Water-monitoring stations count algae in settled one-litre samples, and their staff still draw off the clear water by hand. We equip these stations and want a bench robot that draws it off and leaves the algae concentrated.

1. We need 40 machines a year, built in small lots.
2. Eighteen one-litre samples stand in the machine, and six are treated at a time. A further set of six vessels settles elsewhere meanwhile.
3. Each sample is reduced to between 30 and 100 mL, as set, without stirring up the settled algae. The concentrate must then run out completely into 50 mL beakers, 42 mm across and 60 mm high.
4. Samples are fresh or sea water fixed with iodine solution. Whatever touches them must resist both and be washable.
5. One person loads and removes a full set of six from the front, clear of moving parts. A full set weighs at most 12 kg.
6. The machine stands free on a bench space 1.65 m wide and 0.75 m deep. Rigid parts stay below 1.4 m above the bench; the ceiling is 2 m above it.
7. Total dry mass, with all vessels, is at most 85 kg.
8. Supply is 220 V single phase, with about 150 W drawn in use.
9. IEC 61010-1 applies. In particular, no driven motion may press on a person with more than 150 N, spilt water must not reach the mains parts, and the machine must not tip when pushed. A stop button is within reach of the operator.
10. Station technicians service it with hand tools. Motors and bearings must be catalogue items.

The maker is a laboratory-instrument builder with machining, plastics, sheet-metal, welding, printing and assembly departments, and regular suppliers for moulding, casting, extrusion, springs, coatings and circuit boards.

The designer's answer:

**Six samples under one head**

The vessel comes first, because it sets every height. In a plain cylinder of 64 mm bore, 30 mL is a layer only 9 mm deep, and it would not drain by itself. I put a turned funnel under the tube, 45 mm deep with walls at 60°, ending in a stopcock. The same 30 mL now stands over 30 mm deep. Tube and funnel hold 1.06 L, so a one-litre sample stays about 20 mm below the rim. The tube overhangs the funnel's mouth, and the stopcock's inlet carries the slope on, so the only ledge left is the inlet's rim, 0.9 mm wide. The spout ends 62.7 mm above the rack's underside, which leaves 2.7 mm over the beaker.

Eighteen vessels could stand in three rows of six, with a long head stepping rearward. A rear row could then come out only over the front ones, which stand 468 mm high with their caps. I choose three racks of 2 x 3, side by side at 200 mm. Six fixed probes cover one rack, so the head needs only a sideways and a vertical axis.

At the top of the stroke 51 mm is free between caps and probe tips, too little for lifting a rack out in place. Each rack therefore rides on a drawer. It opens 300 mm, and the rack then stands 21 mm in front of its neighbours. Six litres weigh about 65 N with allowance, and rack and vessels about 30 N, so a set is near 9.7 kg. The pair of slides carries 20 kg.

**Carrying the head past the racks**

The arm reaches forward through a slot in the tower. About 10 kg hangs less than 250 mm ahead of the rails, so I take 25 N m. On one 15 mm rail that would be a couple of 1.7 kN across its width. Two rails 100 mm apart bring it down to 250 N, shared by two blocks on each rail.

The beam behind them is a 120 x 40 x 6 box in 6063. With half the moment going to each end, it twists 12.5 N m x 472 mm / (26 GPa x 1.1 million mm⁴) = 0.0002 rad, or 0.1 mm at tips 450 mm lower. A flat plate 12 mm thick would twist sixteen times as much. The box's face is milled, with a rib left beside each rail as its reference.

A 10 mm tip enters a 24 mm hole in the cap, so there is 7 mm all round and a toothed belt is accurate enough. The motor gives 0.25 N m; through 5:1 at 90% on a 15.9 mm pitch radius that is 70 N lasting, and 125 N at peak. Accelerating 10 kg at 1 m/s² takes 10 N, and the rest covers wipers, energy chain and tubes. Belt tension of 65 N in each run loads the gearbox shaft with 130 N, against its 200 N.

**A head that may meet a hand**

For the vertical axis I compare leads on a 12 mm ball screw. At 5 mm, the 0.4 N m motor would stall at about 450 N. At 20 mm it stalls at 0.4 x 2π x 0.9 / 0.02 = 113 N, under the 150 N limit. The lasting 60 N still lifts the 28 N that I estimate hangs on the nut. This lead does not hold itself, so the motor has a power-off brake: 0.3 x 2π / 0.02 = 94 N.

Going down, the nut pulls the head through two springs. Each is compressed from 40 to 25 mm and gives 9 N. A switch trips when the head is held back by 5 mm. By then the springs give about 24 N, and with the head's weight a hand feels about 50 N. Two tapered cheeks stiffen the 10 mm spine, and covers close the coupling and the edges beside the slide.

The probes are 6 mm tubes in 316 with PTFE tips. Their side ports sit 5 mm above the tip's end, so suction acts sideways and not on the sediment. A capacitive detector finds the surface with the front left probe. The head then follows the pumped volume, at 1 mm for each 3.2 mL drawn from the tube, and faster once the surface is in the funnel.

**Water outside, mains inside**

The six-channel peristaltic pump weighs about 6 kg, more than the head itself. It stays on its own stand, which also keeps hose joints out of the housing. Six free arches of soft LDPE tube, 8 x 6 mm, link head and mast. Stiffer tube would pull at both, so PTFE or PA must not be fitted.

The mains inlet is in the left wall, away from the pump. A shelf welded across the tower at 536 mm catches what comes in at the slot and drains it forward into the bays. Leads pass it in grommets. The column's leads run through an energy chain and the hollow arm, and are clamped at both ends of the chain. The stop button opens a safety relay that cuts drives, brake coil, pump and valves. Each drawer has a spring-shut bolt; the one under the probes is not fed until they are up, and only one drawer opens at a time.

**Making forty a year**

No large piece justifies a tool at this number. The housing is 2 mm 5052 sheet on a 3 mm base, laser-cut, bent, TIG-welded and powder coated. Its rear cover weighs 4.3 kg; in 1.2 mm steel it would be 7.6 kg. The arm, the carriage and the column's main parts are milled from 6061 and anodised, with dowels where alignment matters. Racks are routed PP plates welded to posts. Even the 960 vessels a year are turned and cemented from acrylic stock, with turned PP caps. Pulley guards and lead clamps are printed in PETG. Motors, rails, screw, belt, slides, pump, valves and controls are bought, except for one small interface board of our own.

Once the housing is coated, two milled bars with the outer feet are screwed under it. The X unit is built on its beam, goes in from behind, and is levelled on two screws while its bolts are loose. The leads are drawn through the chain, then the drawers, the column with its head and the rear cover follow. Last, the pump stand is set beside the body, levelled, and bolted to it by its bracket. For service the rear cover comes off with ten screws. The belt is tensioned by a jack screw reached from behind, and grease holes in the spine and motor plate serve the nut and the upper rail block.

**What holds, and what I would watch**

- Volume: met; nothing needs a mould or die of its own.
- Eighteen samples, six at a time, and a spare set: met, with four racks and 24 vessels, except while a rack of rinse water takes one bay and leaves room for twelve. Rinsing must therefore wait until the first set is treated, emptied and its vessels washed; its own rack then carries the rinse water, and all eighteen samples can stand in the machine at the start.
- Residue: by geometry the ports leave 100 mL at 332 mm down and 30 mL at 356 mm, within the 375 mm of downward travel. To be tested by weighing, together with sediment loss and complete draining. A 100 mL residue needs at least two beakers.
- Iodine, sea water and washing: the sample meets acrylic, PP, PTFE, PVDF, 316, FKM and tubing. Staining, and pitting of the steel probes, are to be tested; should they pit, titanium tube must replace them. Probes are rinsed in a rack of clean water, which occupies a bay.
- Loading: met, at about 9.7 kg a set against 12 kg; in an open drawer the rack stands 56 mm ahead of the head plate, the foremost driven part.
- Space: met, at 1.47 m wide before the mains plug and 0.73 m deep with the drawers shut; an open drawer reaches 0.3 m in front of the body. Rigid parts reach 1.26 m. The arches rise to about 1.75 m with the head at the right.
- Mass: estimated at 70.5 kg; adding up the groups gives nearer 79.5 kg. The higher leaves only 5.5 kg, or 6%, under 85 kg, so this need isn't shown as met yet. The pieces must be added up one by one before release and the machine weighed; if it is too heavy, the housing's sheets must be lightened.
- Power: 220 V met; 150 W to be tested. All 24 V loads at their limits add up to 7.3 A, or 175 W, within the 200 W supply. That is over 150 W even before the supply's own loss, so the draw over a working cycle has to be worked out first, and the drivers' standstill current lowered if it is too high.
- Contact force: 150 N is met by calculation in normal running, at 125 N sideways, 113 N up and about 50 N down. Should the crash switch fail, the stalled motor and the weight on the nut make about 140 N, or 154 N if the screw ran without loss, so the Z driver's current limit must come down. Pressure is missed: IEC 61010-1 allows 50 N/cm² lasting, and 50 N on a single 10 mm tip makes 64 N/cm², or about 180 N/cm² at the 140 N of that fault. That calls for a guard in front of the probes, which isn't in the model yet; a tip broad enough for 140 N would be 19 mm across, too wide for the caps' 24 mm holes with a belt drive.
- Spills and stop button: provided; splash and stop circuit to be tested.
- Tipping: met by calculation. With all feet under the housing and one full drawer out, I estimate that the body would resist 134 N m against 126 N m from a push at the tower's top, but the same push at the column's top, 1.26 m up, makes about 194 N m. The front feet therefore stand 100 mm further forward, on two bars of 40 x 12 mm, which adds 0.1 m x 770 N = 77 N m and makes the machine 0.73 m deep. With all three racks out the body weighs about 500 N and would resist a push from the front with about 87 N m against 126 N m, so the rear feet stand 140 mm further back on the same bars, which adds 70 N m. The pump stand by itself stands a tilt of 11°, but about 13 N sideways at the mast would tip it, or less while the arches pull the same way, and a fifth of its weight is 26 N. I kept it 280 mm wide to save bench space, so a 3 mm bracket bolts it at two heights to the housing's right upright, and the body's weight holds it. The two then count as one machine. The stand's 130 N add 130 N x 0.4 m = 52 N m toward the front and 130 N x 0.28 m = 36 N m toward the rear, while the push grows by 26 N x 1.26 m = 33 N m. That makes 263 N m against 227 N m toward the front, and 193 N m against 159 N m toward the rear. The smaller margin is only 16%, so a push on the finished machine must confirm it. The whole push of 180 N, sideways at the mast, pulls the bracket's upper bolts with about 440 N and bends its flange with about 110 MPa, where the sheet yields at about 160 MPa.
- Service: met, with hand tools and catalogue drives.

One more compromise: only one vessel in each rack is sensed, so all six must be filled to the same level.

design.py (build123d, millimetres) builds the pieces and their assembly, and ends with product, the parts list, where each made piece names the folder of its shop programs. Its other words: bodies: what moves as one, the first standing still; joins: how the copies of a body hold; joints: a tree, each at 0 in the pose drawn; lifts_off: kept on by its weight, or free to be pulled out; stops: copies that meet at the end of a range; couples: gears, screws, belts and cables; springs: their two ends; cables: drawn only; order: each copy with the way it comes from, and how far; show: about six seconds of the product at work; beside: lies by the product; carries: the load of its use; yearly: how many are made in a year; spec: the ratings, loads, sizes and flows of such a product; drives: what moves each axis; tools: tool points with their payload; unit: two parts of one bought reducer or screw. Part 1 of 7:

FILE: design.py
"""Algae concentrator: an X-Z robot that draws settled water off 18 one-litre vessels with six probes, with its pump stand and a spare rack."""

import math

from build123d import *


# ---- sheet and threads
T = 2  # all skins
BEND_R = 2
PLATE_T = 3  # base plate and table
PITCH = {3: 0.5, 4: 0.7, 5: 0.8, 6: 1, 8: 1.25, 10: 1.5}
CLEAR = {3: 3.4, 4: 4.5, 5: 5.5, 6: 6.6}
WELD_CLEAR = 5.5  # for M4 screws into the weldment
SINK = {3: 6.5, 4: 8, 5: 9.5}  # counterbores for ISO 4762 heads
CLINCH = {3: (4.2, 6.3, 1.5), 4: (5.4, 7.9, 2)}  # shank, body, height
DOWEL_D, DOWEL_L, DOWEL_IN, DOWEL_HOLE = 4, 16, 8, 10  # ISO 2338
DOWEL_TIGHT, DOWEL_SLIP = 3.98, 4.02  # reamed holes
DOWEL_SLOT = (2, 4.05)  # for the second dowel of a pair: between centres, width
LEAD_IN, PILOT_PLAY = 0.5, 0.1
THREAD = {"rack pin": 8, "axle": 10, "saddle": 10, "arm": 12, "arm cover": 8, "cheek": 12, "spine": 12, "retainer": 7, "buffer": 8, "coupling cover": 5,
          "lock pin": 10, "slide": 9, "head plate": 13.5, "head": 8, "clip": 7, "tip": 12.5}  # depths of blind threads
SEAT = {"motor": 6.5, "block": 8, "nut block": 5, "head plate": 4.5, "gusset": 5}  # metal under sunk heads
CLIP_T, CLIP_LEG, CLIP_GAP = 1.2, 8, 0.2  # nylon P-clips: band, from the cable to the screw, between the legs

# ---- housing; origin on the bench under its front left corner
WIDTH = 1040
DEPTH = 500
UNDER_Z = 30
FLOOR_Z = UNDER_Z + PLATE_T
DECK_Z = 120
NOSE_R = 75
TOWER_Y, TOWER_Z, TOWER_R = 290, 815, 40
SLOT_L, SLOT_H, SLOT_Z = 820, 92, 668
CONSOLE_W, KNEE_Z, CONSOLE_Z, SLOPE_RUN = 260, 350, 530, 170
SLOPE = math.atan2(CONSOLE_Z - KNEE_Z, SLOPE_RUN)
HATCH_W, HATCH_H, HATCH_Z = 220, 440, 280  # from the tower into the console
BACK_Y = DEPTH - T
RIM_W, RIM_HOLE, RIM_END, RELIEF = 24, 15, 50, 3  # the hood's rear flanges
SILL_H = 20
SIDE_SCREWS_Z, CROSS_SCREWS_X = (200, 620), (180, 520, 860)
FEET_X, FEET_Y = (50, 505, 960), (22, 460)  # the middle pair stands here; at the other places bars are screwed on
FOOT_BAR, BAR_FEET_Y = (40, 12, 15), (-78, 600)  # width, height, from a foot to the end; the outer feet stand wide, so that a push does not tip the machine
FOOT_BAR_HOLE = (7, 12, 4)  # hole, counterbore, metal under the head
RIVET_NUT = {6: (9, 13, 1.5, 14, 6.5), 10: (13, 19, 2, 20, 10)}  # body, head, head height, length, thread length
SCREEN_S, SCREEN_CUT, BEZEL, GLASS = 91, (192, 138), (200, 146, 6), (162, 90, 1)  # s runs up the slope from the knee
SCREEN_DEEP = 28
BEZEL_SEAM, BEZEL_STRIP = (190, 134, 0.8), (176, 7, 0.8, -56)  # the seam round its face; the raised strip under the glass, and its place
SCREEN_CLIP_X, CLAMP_NUT = 60, (0, 6, -18)
BUTTON_S, BUTTON_X = 198, 55
STOP_HOLE, START_HOLE, LEGEND_D, LEGEND_T = 22.3, 19.2, 45, 0.5
INLET_Y, INLET_Z, INLET_CUT, INLET_SCREWS = 440, 120, (27.5, 47.5), 20  # IEC 60320 C14, in the left wall, away from the water
SOCKET_Y, SOCKET_Z, SOCKET_HOLE = (420, 455), 430, 16.2  # sealed M12 sockets, IEC 61076-2-101: four poles for the pump, eight for the valves
EARTH_X, EARTH_Y, EARTH_Z, EARTH_STUD = (110, 890), 400, 110, 15  # two studs in the base plate, one in the rear cover
SPILLS, SPILL_D = ((542, 60), (280, 470), (740, 470)), 10  # they drain the bays and the tower's floor
DRIP_Z, DRIP_BACK, DRIP_LIP = 536, 493, 15  # a shelf, welded tight, shuts the electrics off from what comes in at the slot
WEEP_X, WEEP = (542, 742), (20, 4)  # the shelf drains forward into the bays, between the racks
GROMMET = (12, 5, 16, 2)  # in that shelf: hole, bore, flange, height of a flange
CHAIN_GROMMETS, GROMMET_PITCH, MOTOR_GROMMET_Y, SWITCH_GROMMET_Y = (350, 380), 18, 452, 445
MAINS_CLIPS_X, MAINS_DROP_X, RAIL_CLIP_Z, LOOM_D = (140, 420, 700), 85, 135, 10  # the mains lead on the floor; it and the console's leads on the panel's rails
FAN_AT = (860, 300)  # x and z on the rear cover
VENT_AT, VENT_L, VENT_W, VENT_PITCH = (200, 470), 60, 4, 9
UPRIGHT, UPRIGHT_L = (60, 40, 3), 710  # box section
LEDGE, LEDGE_L, LEDGE_GAP, LEDGE_SCREW_Y = 20, 40, 3, 22  # the beam lands on these and is levelled by their screws
PANEL_RAIL, PANEL_RAIL_L = (46, 20), 477
CHAIN_TRAY_X, CHAIN_TRAY_W, CHAIN_TRAY_LEG = (470, 960), 40, 20  # a trough that leaves the energy chain 2 a side

# ---- drawers; origin at the middle of the front, level with the tray
BAY_X, BAY_PITCH, BAYS = 442, 200, 3
SILL_Z, TRAY_Z = 68, 110
DOOR_W, DOOR_Z = 198, (-38, 320)
DOOR_RETURN, DOOR_SIDE, DOOR_STEP, CORNER_H = 13, 30, -5, 25  # its returns end 2 before the rack; they are deeper below the step, where blocks tie them to the tray
STIFFENER, STIFFENER_X, STIFFENER_L = (20, 10, 1.5), 83, 310  # two box sections behind each front take the hand's pull
GRILLE_L, GRILLE_W, GRILLE_PITCH, GRILLE_Z = 126, 14, 21, 52
DOOR_GAP = 4  # to the decks
RUNNER_Y, RUNNER_Z, RUNNER_TRAVEL = 6, -22, 300  # open, the rack stands 21 in front of its neighbours; lifted off its pins, it leaves sideways
RUNNER_ROOM = 13  # a slide takes 12.7 to 13.2, and powder takes 0.08 of this
CHANNEL_Y, CHANNEL_TOP, CHANNEL_NOTCH = (20, 284), -8, (46, -46)  # each bay's own carrier for its slides; the notch clears a foot
CHANNEL_SCREWS_X, CHANNEL_SCREWS_Y = 45, (70, 260)
TRAY_W, TRAY_L, TRAY_H, TRAY_TAB = 174, 280, 36, 126
PIN_D, PIN_H, PIN_NOSE, PIN_Y = 14, 18, (3, 10), 100  # the nose, across and long, finds a rack that is 5 off
CATCH_X, CATCH_D, CATCH_STUD, MAGNET_H, STRIKE_H = 45, 20, 8, 6, 4  # a pot magnet and its strike hold the drawer shut
LOCK_X, LOCK, LOCK_BORE, LOCK_SCREWS = -45, (28, (-14, 56), 24), 17, (18, 46)  # a solenoid bolt behind the tower's face
BOLT_D, BOLT_Z, BOLT_STROKE = 6, (3.5, 38), 5
LOCK_LINK = (6, 30)  # where the leads that interlock the three bolts leave them
LOCK_PIN_D, LOCK_PIN_GROOVE, LOCK_PIN_LAND, LOCK_PIN_NOSE = 14, (6, 8), 2, (5, 8)  # groove and nose: across, long

# ---- rack and vessel; origin at the middle of the rack's underside
RACK_Y = 147
RACK_W, RACK_L, RACK_H, RACK_T, SHELF_Z = 188, 264, 320, 10, 118
POST, POST_R, RACK_RIM = 15, 3, 20
DADO, DADO_PLAY, FINGER_R = 2, 0.2, 22  # the shelf is housed in the posts; room for the fingers behind the drawer's front
PITCH_X, PITCH_Y = 95, 88
VESSEL_D, VESSEL_WALL, RIM_Z = 70, 3, 460
CONE_RING, CONE_SPIGOT, CONE_SEAT_D, CONE_SEAT_H = 26, 5, 58, 10
TUBE_SOCKET, CEMENT_GAP = 66, 0.1  # cast tube has a bore of 62.7 to 65.3, so its end is bored
CONE_MOUTH, CONE_DEEP, CONE_BOSS_D, CONE_BOSS_H = 65.3, 45, 22, 12  # the tube overhangs the mouth, and leaves no ledge
COCK_M, COCK_PITCH, COCK_THREAD, COCK_KEY_Z = 13.157, 1.337, 10, -12  # ISO 228 G1/4
COCK_SPOUT, COCK_FUNNEL = -30, (11.4, 6.5)  # a 50 mL beaker, ISO 3819, 42 x 60, goes under the spout
GASKET, GASKET_SET = (13.2, 19, 1.5), 1.25  # squeezed by a sixth
CAP_D, CAP_T, CAP_CHAMFER = 68, 8, 1
CAP_PLUG, CAP_PLUG_D, CAP_HOLE = 6, 62.4, 24  # the plug drops into the narrowest cast tube
SPARE_AT = (2102, 534, 0)

# ---- X axis
BEAM_Y = 390
BEAM_L, BEAM_H, BEAM_D, BEAM_WALL = 968, 120, 40, 6
BEAM_SKIM, BEAM_RIB = 1.2, 2.5  # the face is milled, and a rib is left under each rail as its reference edge
BEAM_BOLT_X, BEAM_BOLT_Z, BEAM_HOLE, BEAM_ACCESS, BEAM_BOLT_L = 472, 35, 8, 15, 25
WASHER_M6 = (6.4, 12, 1.6)  # ISO 7089
X_RAIL_L, X_RAIL_Z = 780, 50
RAIL_W, RAIL_PITCH, RAIL_SEAT, BLOCK_H, BLOCK_HOLES = 15, 60, 9.7, 28, 26  # size 15 profile rail
NIPPLE_H = 21.5  # a block's grease nipple, above the rail's seat
BELT_X, BELT_Y, BELT_TEETH = 425, -20.5, 360
SADDLE_T, SADDLE_W, SADDLE_L, SADDLE_SCREW_X = 8, 34, 70, 28
CLAMP_L, CLAMP_T, CLAMP_SCREWS = 40, 8, (12, 11.5)
END_T, END_W, END_FOOT, END_TOP, END_SCREWS_X, END_SCREWS_Z = 8, 56, 20, 117, 20, (30, 48)
KEY_WAY = (6, 3.5)  # lets a key reach the pulley's set screws
TAKE_UP, JACK_L, JACK_PLAIN = 8, 30, 10  # a jack screw moves the idler's axle along a slot, to 65 N in each run of the belt
AXLE_D, AXLE_PILOT, AXLE_FLANGE, AXLE_COLLAR, AXLE_L = 8, 7, (16, 1.5), (10.5, 2.5), 26
AXLE_GROOVE, AXLE_WASHER, AXLE_SHIM, AXLE_SPACER = (7, 0.95), (14, 3), (10, 0.5), (8.2, 10, 10)  # DIN 6799; a thick washer; shim and spacer bear on the inner rings only
GUARD, GUARD_ROOM, GUARD_Z, GUARD_SLIT, GUARD_SCREWS = (54, 30), (46, 40, 27.5), (58, 116), (7, 22), (10, 66)
INSERT = (4, 5, 6)  # thread, hole, length
STOP_X, STOP_Z, STOP_SIZE, STOP_SCREW_Z, STOP_Y = 396, -8, (16, 40, 50), 19, -33
BUFFER = (10, 8)  # rubber, on an M4 stud
SWITCH_L, SWITCH_GAP = 30, 1  # inductive switches, M8 x 1, sure to 1.6; the target passes their face
X_SWITCH_X, X_SWITCH_L = 370, 42
MESH_ANGLE = 9  # half a tooth of the pulleys
GEARED = dict(side=42.3, holes=31, pilot=26, boss=2, shaft=8, out=26, gearbox=39, motor=48)  # NEMA 17 with a planetary gearbox
NEMA17 = dict(side=42.3, holes=31, pilot=22, boss=2, shaft=5, out=24, front=14, stack=18, rear=8, rotor=26)
BRAKE_L, ENCODER_L = 21, 13
X_RANGE = (-60, 540)

# ---- carriage and arm
ARM_X = 280
CARRIAGE_W, CARRIAGE_H, CARRIAGE_T, X_BLOCK_X = 160, 136, 10, 55
ARM_W, ARM_H, ARM_L, ARM_WALL, ARM_END, ARM_R = 60, 76, 266, 8, 18, 9
ARM_SCREWS = (18, 26)
ARM_NOSE_SCREWS = (-15, 22)
ARM_RISER = (0, -227)
BUSH, ENTRY_BUSH, RISER_BUSH = (11, 8.6, 13), (20, 17, 23), (25, 21.5, 28)  # nylon bushes: hole, bore, flange
CHAIN_LEADS, LEAD_PITCH, LEAD_SQUEEZE = (5, 4.5, 3.5, 4.5), 5.5, 0.3  # Z motor, encoder, brake and signals; a clamp grips them at each end of the chain
LEAD_CLAMP, LEAD_CLAMP_SCREWS, ARM_CLAMP_AT, SHELF_CLAMP_AT = (37, 12, 12), 14, (-4, -88), (430, 316)  # one half: across the leads, along them, high
CHAIN_Y, CHAIN_Z, CHAIN_R, CHAIN_W, CHAIN_H, CHAIN_LINK = TOWER_Y + T + CHAIN_TRAY_W / 2, 650, 48, 32, 20, 25
CHAIN_LINKS, CHAIN_LYING, CHAIN_FIXED_X, CHAIN_WALL = 22, 3, 515, (3, 2.5)  # all its links, and those that always lie in the trough
CHAIN_SCREWS, CHAIN_FOOT_Y = (11, 22), 5.5
JUNCTION_Y, JUNCTION_Z, JUNCTION_SCREWS = -120, 12, 20

# ---- column; origin on the ball screw's axis at the foot of the spine
SCREW_X, SCREW_Y, COLUMN_Z = 336, 120, 610
SPINE_X, SPINE_Y, SPINE_L = (-26, -16), (-34, 66), 562
Z_RAIL_Y, Z_RAIL_L = 48, 558
RAIL_GUARD, RAIL_GUARD_SCREWS = (15, 39.5), (34.5, (30, 250, 470))  # a smooth wall beside the slide, so that it passes no edge: its free edges in x and y; its screws in y and z
SPINE_SCREWS_Y, SPINE_SCREWS_Z = (-6, 58), 20
Z_SWITCH_Z = (12, 418)  # the upper one is made whenever the tips are 15 or more above the caps
GREASE_D = 9  # ways for a grease gun to the nut and the upper block
BUNDLE_D, SPINE_CLIP_Y, SPINE_CLIPS_Z, CHEEK_CLIP_Z, SLIDE_CLIP_Z = 12, 26, (210, 350), 390, 71
CHEEK_T, CHEEK_EDGE, CHEEK_Z = 6, 4, (12, 438)
CHEEK_BACK = ((-48, 438), (-84, 124), (-100, 96))  # the tapered edge, from the top
CHEEK_SCREWS_Z = (140, 230, 320, 410)
FOOT_T, FOOT_X, FOOT_Y, FOOT_SCREWS_Y, FOOT_BUFFER = 10, 15, (-28, 25), (-20, 14), (10, -13)
FOOT_BORE, FOOT_LIP = (22, 7.5), 18  # 608 bearing
# At the top of the travel, 25 or more stay free for a finger under the bearing housing and the motor plate (ISO 13854).
HOUSING_Z, HOUSING_H, HOUSING_X, HOUSING_Y = 491, 21.8, 21, 24.5  # the cap bears on the outer rings
HOUSING_SCREWS = (19, 7, 16)  # y, height of the screws, height of the dowels
HOUSING_BUFFER, BUFFER_POST = (10, 16), (7, 18, 6, 8)  # the buffer's hexagon post: across, long, its stud, its thread
THRUST_Z, THRUST = 497, (10, 26, 8)  # two 7000 bearings
RETAINER, RETAINER_HOLE, RETAINER_SCREWS = (31, 38, 4), 21, 11.5
SHROUD_Z, SHROUD_SCREWS = 498, (7, 14)  # the coupling cover's lower edge; y and height of its screws
SHROUD_Y = HOUSING_Y + 0.5  # the bent cover and the rail guard stand clear of the housing's sides
TOP_T, TOP_SCREWS_Y = 10, (-28, 32, 58)
SPACER_L, LOCK_NUT, COUPLING_Z, COUPLING = 5, (18, 8), 530, (20, 30)
Z_RANGE = (-375, 33)

# ---- head; origin on the screw's axis, level with the head plate's underside
HEAD_Z = 980
SLIDE_X, SLIDE_Y, SLIDE_Z = (12, 16, 26), (-24, 29, 67), (-6, 58, 122)
Z_BLOCKS_Z = (40, 103)
NUT_Z, NUT_BLOCK, NUT_BLOCK_SCREWS = 23, (-15, 23, 27), (18, 8)
# The nut block is captive between the nut's flange and a plate that is screwed to the flange over two sleeves, which keep the nut from turning.
HEAD_LIFT, NUT_SLEEVE, NUT_SLEEVE_HOLE = 8, (4.2, 6), 6.2
SPRING_PLATE, SPRING_PLATE_T, SPRING_PLATE_SLOT = ((-14, 15), 22), 4, 16  # its slot clears the screw, and is open toward the switches
SPRING_AT, SPRING_POCKET = (-9.5, 17.5), (7.5, 17)  # two springs hold the head down on the flange, with 9 N each, and 14 N at full lift
SPRING_WIRE, SPRING_D, SPRING_COILS, SPRING_FREE = 0.7, 7, 14, 40
SENSOR_Z = 48  # the level detector, behind the bridge's post
HEAD_X, HEAD_Y, HEAD_T, HEAD_R = 172, (-85, 139), 10, 6
HEAD_SCREWS_Y = (-14, 18, 58)
GUSSET_Y, GUSSET_T, GUSSET, GUSSET_SCREWS = Z_RAIL_Y, 10, (28, 48, 12, 8), (16, 32)
BRIDGE_W, BRIDGE_POST, BRIDGE_X, BRIDGE_Z, BRIDGE_SCREWS = 24, 18, 77, 76, 6
HOLDER_D, HOLDER_FLANGE, HOLDER_M, HOLDER_SHANK = 18, 10, 10, 20
HOLDER_NUT, HOLDER_CHAMFER = (16, 10), 0.8
HOLDER_HOLE, HOLDER_BORE, HOLDER_PLAIN = 10.2, 6.1, 4
PROBE_D, PROBE_WALL, TIP_Z = 6, 1, -384  # 100 mL are left at z = -332, and 30 mL at -356
UNION_L, UNION_STOPS = 36, (15, 12)  # the probe ends on the union's stop, and the union sits on the holder
TIP_D, TIP_L, TIP_SEAT, TIP_PORT = 10, 24, 14, (3, 5)  # side ports keep the suction off the sediment
TIP_PITCH, PROBE_THREAD, TIP_BORE, TIP_FLOOR, TIP_NOSE = 0.75, 16, 5.3, 3, 0.8  # M6 x 0.75, sealed with tape
PROBE_PILOT = (5.2, 2.5)  # it reaches past the tip's thread to the seat
TUBE_D = 8
ARCH_L = (1400, 1400, 1450, 1400, 1450, 1400)  # soft polyethylene tube (LDPE) 8 x 6, from front to back; long enough for the first bay's full stroke

# ---- pump stand; origin on the bench under its front left corner
STAND_AT = (1185, -5, 0)
STAND_W, STAND_L, TUBE, TUBE_WALL, TUBE_R = 280, 630, 30, 2, 2
LEG_Z, BRACE_Z = (32, 546), 117
TABLE_Z = LEG_Z[1] + PLATE_T
MAST_Y, MAST_Z, BAR_Y = (90, 430), 1180, (65, 445)
BAR_HOLE_Y = 150
BRACKET = (13, 20)  # it ties the stand to the housing: from its bolts to its edges, and to its ends
BULKHEAD_M, BULKHEAD_HOLE, BULKHEAD_Z = 12, 12.5, (-54, -40, 19)  # barb's end, thread's end, top
ROD_Z, ROD_D, ROD_OUT, FLANGE_BOLTS = 978, 10, 17, 45  # KFL000 units
ROD_SCREW, ROD_HOLE_D = (9, 0, 13.8), 12
SLEEVE_D, SLEEVE_HOLE = 10, 10.2  # they keep the flange bolts from crushing the posts
PUMP_X, PUMP_Y, PUMP_AXIS = 120, 365, 66
DRIVE, DRIVE_FEET = (170, 200, 148, 8), 20  # width, depth, height, feet; their inset
PUMP_HEAD, PUMP_HEAD_Z, CHANNELS = (86, 45), (31, 134), 6
TRACK_R, TUBE_ARC = 26, 60  # the tube's way over the rollers
VALVE_X, VALVE_D, VALVE_SLOT_Z, VALVE_SCREWS = 207, 26, 61.5, 8
DRAIN_X, DRAIN_HOLE, MANIFOLD_SCREWS_Y, MANIFOLD_THREAD = 65, 12, (97, 363), 11
HARNESS_D, HARNESS_X, VALVE_BOX_Y, TABLE_CLIP_Y = 7, 233, 385, 530

# ---- electrics panel, seen from behind
PANEL_X, PANEL_Z, PANEL_W, PANEL_H, PANEL_SCREWS = 540, 330, 480, 340, (210, 140)
SUPPLY_AT, SUPPLY_SCREWS = (-85, -95), (75, 25)
DRIVER_AT, DRIVER, DRIVER_SCREWS = ((-126, 95), (0, 95)), (118, 75, 34), 56
DIN_AT, DIN_L, DIN_SCREWS = (120, -90), 160, 60  # EN 60715, 35 x 7.5
PLC_X, PLC, RELAY_X, RELAY = 146, (70, 90, 60), 73, (22.5, 99, 100)
FUSES_X, FUSE, RAIL_ENDS_X, RAIL_END = (89, 97, 105), (8, 66, 58), (57, 186), (9, 45, 36)
BOARD_AT, BOARD, BOARD_HOLES, STANDOFF_L = (135, 85), (120, 80, 1.6), (55, 35), 10
BOARD_PLUGS = {"supply": (-40, -31), "brake supply": (-25, -31), "brake": (-10, -31), "PLC": (24, -31), "fan": (-42, 31), "Z signals": (-20, 31),
               "X right": (4, 31), "X left": (22, 31), "drawer 1": (51, 16), "drawer 2": (51, 0), "drawer 3": (51, -16)}

# ---- worked out from the sizes above
BAYS_X = [BAY_X + BAY_PITCH * k for k in range(BAYS)]
BAY_EDGES = (BAYS_X[0] - DOOR_W / 2 - DOOR_GAP, BAYS_X[-1] + DOOR_W / 2 + DOOR_GAP)
CHANNEL_W = TRAY_W - 2 * T - 2 * RUNNER_ROOM
BOLT_Y = TOWER_Y + T + LOCK[2] / 2 - TRAY_L  # from the tray's rear flange
BEAM_FACE, BEAM_BACK = BEAM_WALL - BEAM_SKIM, BEAM_D - BEAM_SKIM
RIBS_Z = [(z - RAIL_W / 2 - BEAM_RIB, z - RAIL_W / 2) for z in (-X_RAIL_Z, X_RAIL_Z)]
CHAIN_BEND_X = (CHAIN_LINKS * CHAIN_LINK - math.pi * CHAIN_R + CHAIN_FIXED_X + ARM_X + ARM_W / 2 + CHAIN_LINK) / 2
PROBE_TOP = HOLDER_FLANGE + UNION_STOPS[0]
PULLEY_R = 20 * 5 / (2 * math.pi)  # 20 teeth, HTD 5M
BELT_Z = CARRIAGE_H / 2 + SADDLE_T + 1.168 + PULLEY_R  # the belt's back lies on the saddle
CHAIN_TRAY_Z = CHAIN_Z - 2 * CHAIN_R - CHAIN_H / 2
CARRIAGE_Y = BEAM_Y - BLOCK_H
ARM_FRONT = -CARRIAGE_T - ARM_L
BRIDGE_RISE = BRIDGE_Z - HEAD_T
PROBE_L = PROBE_TOP + HEAD_T - TIP_Z - (TIP_L - TIP_SEAT)
VESSEL_L = RIM_Z - SHELF_Z - CONE_RING
CONE_END = CONE_RING + CONE_SPIGOT - CONE_DEEP - COCK_THREAD
DOOR_CORNER = ((DOOR_W - TRAY_W) / 2 - T, CORNER_H, DOOR_SIDE - T - BEND_R)
MAST_X = STAND_W - TUBE / 2
RAILS_Z = (BRACE_Z, LEG_Z[1] - TUBE / 2)
FOOT_BAR_Z = UNDER_Z - RIVET_NUT[6][2]  # the bars' top, under the rivet nuts' heads
UPRIGHT_X, UPRIGHT_Y = T + UPRIGHT[0] / 2, BEAM_Y - RIVET_NUT[6][2] - UPRIGHT[1] / 2  # the beam seats on the rivet nuts' heads
HOUSING_RAMP = HOUSING_X - RAIL_GUARD[0]  # where the housing stands out of the guard, its underside slopes, and turns a finger aside
NUT_BLOCK_TOP = NUT_Z + NUT_BLOCK[2]
SPRING_PLATE_Z, SPRING_L, NUT_SLEEVE_L = NUT_BLOCK_TOP + HEAD_LIFT, SPRING_POCKET[1] + HEAD_LIFT, NUT_BLOCK[2] + HEAD_LIFT
LEAD_ROW = [LEAD_PITCH * (k - (len(CHAIN_LEADS) - 1) / 2) for k in range(len(CHAIN_LEADS))]
CHANNELS_Y = [PUMP_Y - PUMP_HEAD[1] * (k + 0.5) for k in reversed(range(CHANNELS))]
BAR_HOLES_Y = [BAR_HOLE_Y + PUMP_HEAD[1] * k for k in range(CHANNELS)]

# ---- bought: emergency stop
EMERGENCY_STOP_D = 22  # threaded body in the hole
EMERGENCY_STOP_COLLAR = 29.5  # collar diameter
EMERGENCY_STOP_COLLAR_H = 11  # collar height
EMERGENCY_STOP_HEAD = 30  # mushroom head diameter
EMERGENCY_STOP_HEAD_H = 19  # head height
EMERGENCY_STOP_RISE = 39  # head's top above the panel, without a key
EMERGENCY_STOP_TRAVEL = 5  # travel to the latch
EMERGENCY_STOP_KEY_D = 0  # lock barrel in the head, 0 for twist release
EMERGENCY_STOP_PANEL = T + LEGEND_T  # panel thickness that it is drawn for
EMERGENCY_STOP_MAX_PANEL = 5  # thickest panel
EMERGENCY_STOP_NUT = 29  # fixing ring diameter
EMERGENCY_STOP_NUT_H = 6  # fixing ring height
EMERGENCY_STOP_DEEP = 47  # depth behind the panel's front, without solder tabs
EMERGENCY_STOP_BLOCK_W = 10  # width of one contact block
EMERGENCY_STOP_BLOCK_L = 38  # length of the contact blocks
EMERGENCY_STOP_BLOCKS = 2  # contact blocks side by side
EMERGENCY_STOP_SCREW = 5.5  # head of a terminal screw, turned from behind (0: solder tabs)
EMERGENCY_STOP_TERM_W = 0  # solder tab's width (0: screw terminals)
EMERGENCY_STOP_TERM_T = 0  # solder tab's thickness
EMERGENCY_STOP_TERM_L = 0  # solder tab's length

# ---- bought: panel push button
PANEL_PUSH_BUTTON_BARREL = 19  # barrel thread, major diameter
PANEL_PUSH_BUTTON_HEAD = 22  # head diameter
PANEL_PUSH_BUTTON_HEAD_H = 2  # head height
PANEL_PUSH_BUTTON_BUTTON = 14.5  # button diameter
PANEL_PUSH_BUTTON_RAISE = 0.3  # how far the button stands above the head
PANEL_PUSH_BUTTON_TRAVEL = 2.5  # button travel
PANEL_PUSH_BUTTON_THREAD_L = 16  # threaded length behind the panel's front
PANEL_PUSH_BUTTON_DEPTH = 30  # depth behind the panel's front, without the tabs
PANEL_PUSH_BUTTON_TABS = [[-4.75, 0], [0, 0], [4.75, 0]]  # tabs' places, x and y
PANEL_PUSH_BUTTON_TAB_L = 7  # tab length
PANEL_PUSH_BUTTON_NUT = 22  # nut across flats
PANEL_PUSH_BUTTON_PANEL = 2  # panel thickness for which the nut is drawn
PANEL_PUSH_BUTTON_RING = []  # diameter of the light ring, on lit sizes

# ---- bought: iec inlet switch
IEC_INLET_SWITCH_W = 50  # overall width
IEC_INLET_SWITCH_H = 51.5  # overall height
IEC_INLET_SWITCH_CORE = 31  # width of the flange without its screw lugs
IEC_INLET_SWITCH_T = 3  # flange thickness
IEC_INLET_SWITCH_CUT_W = 27.5  # cut-out width
IEC_INLET_SWITCH_CUT_H = 47.5  # cut-out height
IEC_INLET_SWITCH_CUT_R = 2  # largest corner radius of the cut-out
IEC_INLET_SWITCH_SCREWS = [-20, 20]  # screws from the middle, along x; none if it snaps in
IEC_INLET_SWITCH_SCREW = 3.4  # screw hole, countersunk for M3
IEC_INLET_SWITCH_CLIPS = []  # sides with a snap, -1 and 1; none if it is screwed
IEC_INLET_SWITCH_PANEL = 5  # panel thickness (snap-in: exact, screwed: the most)
IEC_INLET_SWITCH_INLET_Y = -13.5  # middle of the inlet from the middle of the cut-out
IEC_INLET_SWITCH_FUSE_Y = [0.3]  # middle of the fuse drawer; none without a fuse
IEC_INLET_SWITCH_SWITCH_Y = 14  # middle of the switch
IEC_INLET_SWITCH_TILT = 9  # the rocker's tilt to either side
IEC_INLET_SWITCH_BEHIND = 24  # depth of the body behind the panel's outside
IEC_INLET_SWITCH_TAB = 4.8  # tab width, 0.8 thick
IEC_INLET_SWITCH_TAB_L = 8  # tab length

# ---- bought: power supply enclosed
POWER_SUPPLY_ENCLOSED_L = 215  # length
POWER_SUPPLY_ENCLOSED_W = 115  # width
POWER_SUPPLY_ENCLOSED_H = 30  # height
POWER_SUPPLY_ENCLOSED_HOLES = [[-75.0, -25.0], [-75.0, 25.0], [75.0, -25.0], [75.0, 25.0]]  # threaded holes in the base, x and y
POWER_SUPPLY_ENCLOSED_THREAD = 4  # their thread
POWER_SUPPLY_ENCLOSED_SCREW_IN = 4  # how deep a screw may enter the base
POWER_SUPPLY_ENCLOSED_ENDS = 9  # screw terminals
POWER_SUPPLY_ENCLOSED_PITCH = 9.5  # terminals, centre to centre
POWER_SUPPLY_ENCLOSED_STEP = 17  # length of the terminals' end
POWER_SUPPLY_ENCLOSED_VENTS = [23, 12]  # ventilation holes along and across
POWER_SUPPLY_ENCLOSED_VENT_X = -8.5  # middle of the ventilation holes
POWER_SUPPLY_ENCLOSED_FAN = []  # fan diameter; none if it cools by itself

# ---- bought: fan
FAN_S = 80  # side of the square frame
FAN_T = 25  # depth of the frame
FAN_P = 71.5  # pitch of the four screw holes
FAN_HOLE = 4.3  # screw hole
FAN_FL = 4  # thickness of each of the two flanges
FAN_BORE = 76.4  # air duct's inner diameter
FAN_HUB = 35  # rotor hub's diameter
FAN_BLADES = 7  # blades
FAN_ARMS = 4  # struts that hold the motor
FAN_ARM = 3  # depth of the struts
FAN_WIRE = 1.4  # lead's outer diameter

# ---- bought: M12 panel socket and cable plug
M12_CONTACTS = {4: (1, 4, 45), 8: (0.8, 7, 116)}  # by poles: pin diameter, pins on the circle, angle of the first
M12_CIRCLE = 5.5  # circle of the pins
M12_MATE = 12  # thread between socket and plug, pitch 1 mm
M12_CORE = 8.4  # insert diameter
M12_DEEP = 9  # depth of the room for the plug
M12_THREAD = 16  # thread in the panel
M12_FLANGE = (20, 4)  # flange diameter and thickness
M12_TAIL = 15  # housing behind the panel's front
M12_CUP = 4  # length of the solder ends
M12_NUT = (19, 3)  # nut across flats and thickness
M12_REACH = 8.5  # length of the plug's thread
M12_RING = (20, 14)  # grip diameter and length of its ring
M12_SLEEVE = (10, 8.7)  # the cup round its pins, outside and inside
M12_BODY = (19, 55)  # its body's diameter, and length overall

# ---- bought: ring terminal
RING_TERMINAL_HOLE = 4.3  # hole in the ring
RING_TERMINAL_B = 8.5  # ring's outer diameter
RING_TERMINAL_T = 0.8  # ring thickness
RING_TERMINAL_F = 7.8  # from the stud's axis to the sleeve
RING_TERMINAL_H = 10.5  # sleeve length
RING_TERMINAL_BARREL = 4.0  # barrel's outer diameter; its bore is BARREL - 2 T
RING_TERMINAL_BARRELL = 4.8  # barrel length
RING_TERMINAL_SLEEVE = 4.9  # sleeve diameter before crimping

# ---- bought: timing pulley
TIMING_PULLEY_TEETH = 20  # teeth
TIMING_PULLEY_OD = 30.69  # diameter over the teeth
TIMING_PULLEY_DEPTH = 2.16  # groove depth
TIMING_PULLEY_TOP = 3.25  # groove width at the mouth
TIMING_PULLEY_BOT = 3.05  # groove width at the bottom
TIMING_PULLEY_ROUND = 1.48  # groove corner radius
TIMING_PULLEY_FACE = 17  # width between the flanges
TIMING_PULLEY_FD = 36  # flange diameter
TIMING_PULLEY_FT = 1.5  # flange thickness
TIMING_PULLEY_HUB = 23  # hub diameter
TIMING_PULLEY_HUBL = 8  # hub length
TIMING_PULLEY_L = 28.0  # length overall
TIMING_PULLEY_BORE = GEARED["shaft"]  # bore, H8
TIMING_PULLEY_KEYW = 0  # keyway width, 0 if none
TIMING_PULLEY_KEYH = -0.5  # the first set screw bears on the shaft's flat
TIMING_PULLEY_SCREW = 4  # set screw thread
TIMING_PULLEY_SCREWL = 6  # set screw length
TIMING_PULLEY_SOCKET = 2  # hexagon key across flats

# ---- bought: timing belt
TIMING_BELT_PITCH = 5  # tooth pitch
TIMING_BELT_W = 15  # belt width
TIMING_BELT_TEETH = BELT_TEETH  # teeth in the whole loop
TIMING_BELT_BACK = 1.168  # back of the belt, outside the pitch line
TIMING_BELT_PLD = 0.572  # land between the teeth, inside the pitch line
TIMING_BELT_TOOTH = [[0.75, 1.9], [1.55, 0]]  # half a tooth's outline: along the belt from its middle, depth below the land
TIMING_BELT_N1 = 20  # teeth of pulley 1
TIMING_BELT_N2 = 20  # teeth of pulley 2
TIMING_BELT_C = 2 * BELT_X  # distance between the pulleys' axes
TIMING_BELT_GAP = 0  # gap between the ends of an open belt, in the lower run; 0 for an endless belt

# ---- bought: ball bearing slide
BALL_BEARING_SLIDE_H = 35  # height of the slide
BALL_BEARING_SLIDE_L = 275  # length, shut
BALL_BEARING_SLIDE_DEEP = 12.7  # thickness, from cabinet to drawer
BALL_BEARING_SLIDE_T = 1.0  # steel thickness
BALL_BEARING_SLIDE_BALL = 3.2  # ball diameter
BALL_BEARING_SLIDE_MH = 28  # height of the middle rail
BALL_BEARING_SLIDE_DH = 21  # height of the drawer rail
BALL_BEARING_SLIDE_CX = [37, 133, 229]  # screw holes of the cabinet rail, back from the front end
BALL_BEARING_SLIDE_DX = [35, 125, 240]  # screw holes of the drawer rail, back from the front end
BALL_BEARING_SLIDE_HOLE = 4.5  # screw hole
BALL_BEARING_SLIDE_STOP = (24, 4, (5.5, 9))  # the end stops: back from the front end, length, and from where to where across

# ---- bought: ball screw
BALL_SCREW_D0 = 12  # screw diameter
BALL_SCREW_LEAD = 20  # travel in one turn
BALL_SCREW_COLLAR = (14, 6)  # ground shoulder for the fixed bearing, across and long; a 7000 asks for 12.5
BALL_SCREW_RELIEF = (9.6, 1)  # undercut of the journal at that shoulder, across and long
BALL_SCREW_LT = THRUST_Z  # length between the two bearings' shoulders
BALL_SCREW_ND = 24  # nut body diameter, g6
BALL_SCREW_NL = 40  # nut length
BALL_SCREW_FD = 40  # flange diameter
BALL_SCREW_FT = 10  # flange thickness
BALL_SCREW_FLAT = 30  # width over the flange's flats
BALL_SCREW_PCD = 32  # bolt circle
BALL_SCREW_HOLE = 4.5  # screw hole
BALL_SCREW_ANGLES = [0, 45, 135, 180, 225, 315]  # where the screw holes lie; the flats face along y
BALL_SCREW_OIL = 5  # flush funnel nipple in the flange's flat, DIN 3405
BALL_SCREW_NUTZ = 0  # where the nut is drawn
BALL_SCREW_J = 10  # journal for the fixed bearing, h6; its end is threaded for the lock nut
BALL_SCREW_JL = 31  # length of that journal and its thread
BALL_SCREW_JT = 11  # length of the thread
BALL_SCREW_JP = 1  # pitch of the thread
BALL_SCREW_B = 8  # drive end, h7, for a coupling or pulley
BALL_SCREW_BL = 15  # drive end length
BALL_SCREW_K = 8  # journal for the floating bearing, h6
BALL_SCREW_KL = 10  # its length
BALL_SCREW_KB = 7  # width of the floating bearing, from the shoulder to the circlip groove: 606, 608, 6000, 6002, 6004, 6205 or 6206 for K
BALL_SCREW_GD = 7.6  # circlip groove diameter
BALL_SCREW_GW = 0.9  # circlip groove width

# ---- bought: levelling foot fixed
LEVELLING_FOOT_FIXED_M = 10  # thread diameter, M
LEVELLING_FOOT_FIXED_PITCH = 1.5  # thread pitch
LEVELLING_FOOT_FIXED_STUD = 40  # length of thread above the base
LEVELLING_FOOT_FIXED_D = 40  # base diameter
LEVELLING_FOOT_FIXED_H = 14  # height from the floor to the base's top
LEVELLING_FOOT_FIXED_RIM = 5  # height of the base's rim
LEVELLING_FOOT_FIXED_AF = 17  # hexagon on the base, across flats
LEVELLING_FOOT_FIXED_HEX = 7  # height of that hexagon

# ---- bought: external circlip
EXTERNAL_CIRCLIP_T = 0.8  # ring thickness
EXTERNAL_CIRCLIP_LUG = 3.2  # height of the lugs, across the ring
EXTERNAL_CIRCLIP_B = 1.5  # ring's width opposite the gap
EXTERNAL_CIRCLIP_HOLE = 1.2  # plier holes
EXTERNAL_CIRCLIP_WIDE = 2.4  # width of a lug, along the ring
EXTERNAL_CIRCLIP_GROOVE = 7.6  # groove diameter
EXTERNAL_CIRCLIP_GAP = 1.8  # gap between the lugs, fitted

# ---- bought: spring washer
SPRING_WASHER_OD = 7.6  # outer diameter, greatest
SPRING_WASHER_S = 0.9  # thickness, pressed flat
SPRING_WASHER_B = 1.5  # width of the section

# ======== modelling helpers
PX, NX, PY, NY, PZ, NZ = (1, 0, 0), (-1, 0, 0), (0, 1, 0), (0, -1, 0), (0, 0, 1), (0, 0, -1)
UP, DOWN = (Align.CENTER, Align.CENTER, Align.MIN), (Align.CENTER, Align.CENTER, Align.MAX)


def pm(size, about=0):
    return (about - size, about + size)


def grid(*axes):
    """Every point with one of the given x, one of the given y and one of the given z."""
    xs, ys, zs = (a if isinstance(a, (tuple, list)) else (a,) for a in axes)
    return [(x, y, z) for x in xs for y in ys for z in zs]


def moved(points, x=0, y=0, z=0):
    return [(a + x, b + y, c + z) for a, b, c in points]


def on(point, normal=PZ, x=None):
    """A place at a point, with its z along the normal."""
    return Location(Plane(point, x_dir=x or (PY if abs(normal[0]) == 1 else PX), z_dir=normal))


def block(x, y, z, mode=Mode.ADD):
    with Locations((sum(x) / 2, sum(y) / 2, sum(z) / 2)):
        Box(abs(x[1] - x[0]), abs(y[1] - y[0]), abs(z[1] - z[0]), mode=mode)


def drum(d, z0, z1, mode=Mode.ADD):
    with Locations((0, 0, z0)):
        Cylinder(d / 2, z1 - z0, align=UP, mode=mode)


def drill(points, normal, d, depth, lead=0):
    """Holes into the face that looks along the normal."""
    with Locations(*[on(p, normal) for p in points]):
        Cylinder(d / 2, depth, align=DOWN, mode=Mode.SUBTRACT)
        if lead:
            Cone(d / 2, d / 2 + lead, lead, align=DOWN, mode=Mode.SUBTRACT)


def tap(points, normal, m, depth):
    """Blind threads, drilled three pitches deeper."""
    drill(points, normal, m, depth)
    drill(points, normal, m - PITCH[m], depth + 3 * PITCH[m])


def counterbore(points, normal, m, through, seat):
    """Clearance holes that leave the seat's thickness under the head."""
    drill(points, normal, CLEAR[m], through)
    drill(points, normal, SINK[m], through - seat)


def dowel_seats(points, normal, depth):
    """A reamed hole for the first dowel, and for the second a slot along their line, which takes up the error of their pitch."""
    drill(points[:1], normal, DOWEL_SLIP, depth, LEAD_IN)
    with BuildSketch(Plane(points[1], x_dir=Vector(points[1]) - Vector(points[0]), z_dir=normal)) as slot:
        SlotCenterToCenter(*DOWEL_SLOT)
    extrude(slot.sketch, -depth, mode=Mode.SUBTRACT)


def folded(plane, *points, radius=BEND_R, thick=T):
    """The section of bent sheet. The points follow its outside, turning clockwise."""
    with BuildSketch(plane) as section:
        with BuildLine():
            FilletPolyline(*points, radius=radius + thick)
            offset(amount=thick, side=Side.RIGHT)
        make_face()
    return section.sketch


def outline(plane, *corners):
    """A polygon; a third number rounds that corner."""
    with BuildSketch(plane) as shape:
        Polygon(*[c[:2] for c in corners], align=None)
        for x, y, *radius in corners:
            if radius:
                fillet(shape.vertices().sort_by_distance((x, y, 0))[0], radius[0])
    return shape.sketch


def turned(*points):
    """A body of revolution about z through (radius, z) points."""
    with BuildPart() as body:
        with BuildSketch(Plane.XZ):
            Polygon(*points, align=None)
        revolve(axis=Axis.Z)
    return body.part


def across_y(y):
    """The plane at y whose sketch axes are x and z."""
    return Plane.XZ.offset(-y)


def rail_holes(length):
    count = (length - 12) // RAIL_PITCH + 1
    return [RAIL_PITCH * (k - (count - 1) / 2) for k in range(count)]


# ======== frames of the sub-assemblies
WORLD = Location()
FACE = on((CONSOLE_W / 2, 0, KNEE_Z), (0, -math.sin(SLOPE), math.cos(SLOPE)))
BEAM = Pos(WIDTH / 2, BEAM_Y, SLOT_Z)
CARRIAGE = Pos(ARM_X, CARRIAGE_Y, SLOT_Z)
COLUMN = Pos(SCREW_X, SCREW_Y, COLUMN_Z)
HEAD = Pos(SCREW_X, SCREW_Y, HEAD_Z)
DRAWERS = [Pos(x, 0, TRAY_Z) for x in BAYS_X]
RACKS = [*(Pos(x, RACK_Y, TRAY_Z) for x in BAYS_X), Pos(*SPARE_AT)]
STAND = Pos(*STAND_AT)
PUMP = STAND * Pos(PUMP_X, PUMP_Y, TABLE_Z)
PANEL = on((PANEL_X, TOWER_Y + T + PANEL_RAIL[1] + T, PANEL_Z), PY, NX)
INLET = on((0, INLET_Y, INLET_Z), NX, NY)

# ======== hole patterns that two pieces share
FEET, FOOT_BAR_BOLTS = grid(FEET_X[1], FEET_Y, UNDER_Z), grid(FEET_X[::2], FEET_Y, UNDER_Z)
BRACKET_WALL, BRACKET_RAIL = (grid(x, UPRIGHT_Y, RAILS_Z) for x in (WIDTH, STAND_AT[0]))
HOOD_NUTS = grid((RIM_HOLE, WIDTH - RIM_HOLE), BACK_Y, SIDE_SCREWS_Z) + grid(CROSS_SCREWS_X, BACK_Y, TOWER_Z - RIM_HOLE)
SILL_NUTS = grid(CROSS_SCREWS_X, BACK_Y, FLOOR_Z + SILL_H / 2)
FAN_SCREWS = grid(pm(FAN_P / 2, FAN_AT[0]), DEPTH, pm(FAN_P / 2, FAN_AT[1]))
DRAWER_SWITCHES = grid(BAYS_X, TOWER_Y, TRAY_Z + RUNNER_Z)
CATCH_MAGNETS, CATCH_STRIKE = moved(DRAWER_SWITCHES, CATCH_X), (CATCH_X, TRAY_L, RUNNER_Z)
LOCK_HOLES, LOCK_PIN_AT = moved(DRAWER_SWITCHES, LOCK_X), (LOCK_X, TRAY_L, RUNNER_Z)
LOCK_BOLTS = [(x, y, z + up) for x, y, z in LOCK_HOLES for up in LOCK_SCREWS]
CHANNEL_HOLES = grid(pm(CHANNEL_SCREWS_X), CHANNEL_SCREWS_Y, FLOOR_Z + T - TRAY_Z)
CHANNEL_BOLTS = [p for x in BAYS_X for p in moved(CHANNEL_HOLES, x, z=TRAY_Z)]
RUNNER_HOLES, TRAY_HOLES = BALL_BEARING_SLIDE_CX[::2], BALL_BEARING_SLIDE_DX[::2]
FLOOR_STUDS, COVER_STUD = grid(EARTH_X, EARTH_Y, FLOOR_Z), (EARTH_X[1], BACK_Y, EARTH_Z)
CHAIN_FOOT_SCREWS = grid(CHAIN_FIXED_X - CHAIN_LINK - 8, pm(CHAIN_FOOT_Y, CHAIN_Y), CHAIN_TRAY_Z)
LEDGE_HOLE = (0, LEDGE / 2, LEDGE_SCREW_Y)
KEY_HOLES = grid(pm(BEAM_BOLT_X, WIDTH / 2), UPRIGHT_Y + UPRIGHT[1] / 2 + LEDGE_SCREW_Y, DRIP_Z)  # under the levelling screws
CHAIN_LEAD_HOLES = grid([CHAIN_GROMMETS[0] + GROMMET_PITCH * k for k in range(len(CHAIN_LEADS))], CHAIN_GROMMETS[1], DRIP_Z)
MOTOR_LEAD_HOLES = grid(WIDTH / 2 + BELT_X, (MOTOR_GROMMET_Y, MOTOR_GROMMET_Y + GROMMET_PITCH), DRIP_Z)
SWITCH_LEAD_HOLES = grid(pm(X_SWITCH_X, WIDTH / 2), SWITCH_GROMMET_Y, DRIP_Z)
LEAD_HOLES = CHAIN_LEAD_HOLES + MOTOR_LEAD_HOLES + SWITCH_LEAD_HOLES
SHELF_CLAMP_BOLTS = grid(SHELF_CLAMP_AT[0], pm(LEAD_CLAMP_SCREWS, SHELF_CLAMP_AT[1]), DRIP_Z)
ARM_CLAMP_BOLTS = grid(pm(LEAD_CLAMP_SCREWS, ARM_CLAMP_AT[0]), ARM_CLAMP_AT[1], -ARM_H / 2)
MAINS_CLIP_BOLTS = grid(MAINS_CLIPS_X, INLET_Y + HARNESS_D / 2 + CLIP_LEG, FLOOR_Z)
RAIL_CLIP_BOLTS = grid(pm(PANEL_SCREWS[0], PANEL_X), TOWER_Y + T + PANEL_RAIL[1], RAIL_CLIP_Z)
UPRIGHT_HOLES = grid(WIDTH / 2 - BEAM_BOLT_X - T - UPRIGHT[0] / 2, UPRIGHT[1] / 2, pm(BEAM_BOLT_Z, SLOT_Z - FLOOR_Z))
VESSELS = grid(pm(PITCH_X / 2), (-PITCH_Y, 0, PITCH_Y), 0)
BEAM_BOLTS = grid(pm(BEAM_BOLT_X), 0, pm(BEAM_BOLT_Z))
X_RAIL_SCREWS = grid(rail_holes(X_RAIL_L), 0, pm(X_RAIL_Z))
END_PLATE_HOLES = grid(pm(END_SCREWS_X), 0, END_SCREWS_Z)
END_PLATE_SCREWS = moved(END_PLATE_HOLES, BELT_X) + moved(END_PLATE_HOLES, -BELT_X)
BEAM_M5_HOLES = END_PLATE_SCREWS + grid(pm(STOP_X), 0, pm(STOP_SCREW_Z, STOP_Z))
JACK_HOLE = (END_W / 2, -END_T / 2, BELT_Z)
X_SWITCH_HOLES = grid(pm(X_SWITCH_X), 0, 0)
GUARD_BOLTS = grid(pm(GUARD_SCREWS[0]), -END_T, GUARD_SCREWS[1])
X_MOTOR_SCREWS = grid(pm(GEARED["holes"] / 2), 0, pm(GEARED["holes"] / 2, BELT_Z))
X_BLOCKS = grid(pm(X_BLOCK_X), 0, pm(X_RAIL_Z))
X_BLOCK_SCREWS = [p for x, _, z in X_BLOCKS for p in grid(pm(BLOCK_HOLES / 2, x), -CARRIAGE_T, pm(BLOCK_HOLES / 2, z))]
ARM_BOLTS = grid(pm(ARM_SCREWS[0]), -CARRIAGE_T, pm(ARM_SCREWS[1]))
ARM_DOWELS = grid(0, -CARRIAGE_T, pm(ARM_SCREWS[1]))
ARM_COVER_SCREWS = grid(-ARM_W / 2, (ARM_FRONT + ARM_END / 2, -CARRIAGE_T - ARM_END / 2), 0) + grid(-ARM_W / 2, ARM_FRONT + ARM_L / 2, pm(ARM_H / 2 - ARM_WALL / 2))
ARM_ENTRY, ARM_DROP = (ARM_W / 2, CHAIN_Y - CARRIAGE_Y, CHAIN_Z - SLOT_Z), (-ARM_W / 4, SCREW_Y - CARRIAGE_Y + 20, -ARM_H / 2)
ARM_NOSE = grid(ARM_NOSE_SCREWS[0], ARM_FRONT, pm(ARM_NOSE_SCREWS[1]))
CHAIN_HEAD_SCREWS = grid(ARM_W / 2, pm(CHAIN_SCREWS[0], CHAIN_Y - CARRIAGE_Y), CHAIN_Z - SLOT_Z + CHAIN_SCREWS[1])
JUNCTION_HOLES = grid(ARM_W / 2 - ARM_WALL, pm(JUNCTION_SCREWS, JUNCTION_Y), JUNCTION_Z)
SADDLE_SCREWS = grid(pm(SADDLE_SCREW_X), -CARRIAGE_T / 2, CARRIAGE_H / 2)
CLAMP_HOLES = grid(pm(CLAMP_SCREWS[0]), pm(CLAMP_SCREWS[1], BLOCK_H + BELT_Y), CARRIAGE_H / 2 + SADDLE_T)
SPINE_MID = sum(SPINE_X) / 2
SPINE_BOLTS = grid(SPINE_X[0], SPINE_SCREWS_Y, pm(SPINE_SCREWS_Z, SLOT_Z - COLUMN_Z))
SPINE_DOWELS = grid(SPINE_X[0], SPINE_SCREWS_Y, SLOT_Z - COLUMN_Z)
Z_RAIL_SCREWS = grid(SPINE_X[1], Z_RAIL_Y, [SPINE_L / 2 + z for z in rail_holes(Z_RAIL_L)])
HOUSING_BOLTS = grid(SPINE_X[1], pm(HOUSING_SCREWS[0]), HOUSING_Z + HOUSING_SCREWS[1])

HOUSING_DOWELS = grid(SPINE_X[1], pm(HOUSING_SCREWS[0]), HOUSING_Z + HOUSING_SCREWS[2])
RETAINER_BOLTS = grid(pm(RETAINER_SCREWS), pm(RETAINER_SCREWS), HOUSING_Z + HOUSING_H)
SHROUD_BOLTS = grid(HOUSING_X, pm(SHROUD_SCREWS[0]), HOUSING_Z + SHROUD_SCREWS[1])
RAIL_GUARD_BOLTS = grid(SPINE_X[1], *RAIL_GUARD_SCREWS)
FOOT_BOLTS = grid(SPINE_MID, FOOT_SCREWS_Y, 0)
TOP_BOLTS = grid(SPINE_MID, TOP_SCREWS_Y, SPINE_L)
Z_MOTOR_SCREWS = grid(pm(NEMA17["holes"] / 2), pm(NEMA17["holes"] / 2), SPINE_L)
CHEEK_BOLTS = [grid(SPINE_MID, y, CHEEK_SCREWS_Z) for y in SPINE_Y]
SPINE_CLIPS, CHEEK_CLIP = grid(SPINE_X[0], SPINE_CLIP_Y, SPINE_CLIPS_Z), (SPINE_MID, SPINE_Y[1] + CHEEK_T, CHEEK_CLIP_Z)
SLIDE_CLIP = ((SLIDE_X[0] + SLIDE_X[2]) / 2, SLIDE_Y[2], SLIDE_CLIP_Z)
Z_BLOCK_SCREWS = [p for z in Z_BLOCKS_Z for p in grid(SLIDE_X[2], pm(BLOCK_HOLES / 2, Z_RAIL_Y), pm(BLOCK_HOLES / 2, z))]
NUT_BOLTS = grid(0, pm(BALL_SCREW_PCD / 2), NUT_Z)
SPRING_POCKETS = grid(SPRING_AT[0], pm(SPRING_AT[1]), NUT_BLOCK_TOP)
CRASH_SWITCH = (SLIDE_X[2], 0, NUT_Z - BALL_SCREW_FT / 2)  # it loses sight of the nut's flange when the head is held back by 5
NUT_GREASE, BLOCK_GREASE = (SPINE_X[1], 0, HEAD_Z - COLUMN_Z + CRASH_SWITCH[2]), (SPINE_X[1] + NIPPLE_H, Z_RAIL_Y, SPINE_L + TOP_T)
NUT_BLOCK_BOLTS = grid(SLIDE_X[1], pm(NUT_BLOCK_SCREWS[0]), pm(NUT_BLOCK_SCREWS[1], NUT_Z + NUT_BLOCK[2] / 2))
HEAD_BOLTS = grid(SLIDE_X[2], HEAD_SCREWS_Y, HEAD_T / 2)
GUSSET_FOOT_BOLTS = grid(SLIDE_X[2] + GUSSET_SCREWS[0], GUSSET_Y, 0)
GUSSET_BACK_BOLTS = grid(SLIDE_X[2], GUSSET_Y, HEAD_T + GUSSET_SCREWS[1])
PROBES = [(BAY_X - SCREW_X + x, RACK_Y - SCREW_Y + y, HEAD_T) for x, y, _ in VESSELS]  # the first is the level probe
BRIDGE_BOLTS = grid(SLIDE_X[2] + BRIDGE_POST / 2, pm(BRIDGE_SCREWS, PROBES[0][1]), 0)
SENSOR_AT = (SLIDE_X[2] + BRIDGE_POST / 2, PROBES[0][1] + BRIDGE_W / 2, SENSOR_Z)
SENSOR_BOLTS = grid(*SENSOR_AT[:2], pm(JUNCTION_SCREWS, SENSOR_Z))
PUMP_FEET = grid(pm(DRIVE[0] / 2 - DRIVE_FEET), (DRIVE_FEET, DRIVE[1] - DRIVE_FEET), 0)
PUMP_BOLTS = moved(PUMP_FEET, PUMP_X, PUMP_Y, LEG_Z[1])
VALVE_BOLTS = [p for y in CHANNELS_Y for p in grid(pm(VALVE_SCREWS, VALVE_X), y, LEG_Z[1])]
MANIFOLD_BOLTS = grid(DRAIN_X, MANIFOLD_SCREWS_Y, TABLE_Z)
VALVE_BOX_BOLTS, TABLE_CLIP = grid(HARNESS_X, pm(JUNCTION_SCREWS, VALVE_BOX_Y), TABLE_Z), (HARNESS_X - HARNESS_D / 2 - CLIP_LEG, TABLE_CLIP_Y, TABLE_Z)
ROD_HOLE, FLANGE_HOLES = (0, TUBE / 2, ROD_Z - TABLE_Z), grid(0, TUBE / 2, pm(FLANGE_BOLTS / 2, ROD_Z - TABLE_Z))
BAR_HOLES = grid(0, TUBE / 2, [y - BAR_Y[0] for y in BAR_HOLES_Y])
PANEL_BOLTS = grid(pm(PANEL_SCREWS[0]), pm(PANEL_SCREWS[1]), 0)
SUPPLY_BOLTS = grid(pm(SUPPLY_SCREWS[0], SUPPLY_AT[0]), pm(SUPPLY_SCREWS[1], SUPPLY_AT[1]), 0)
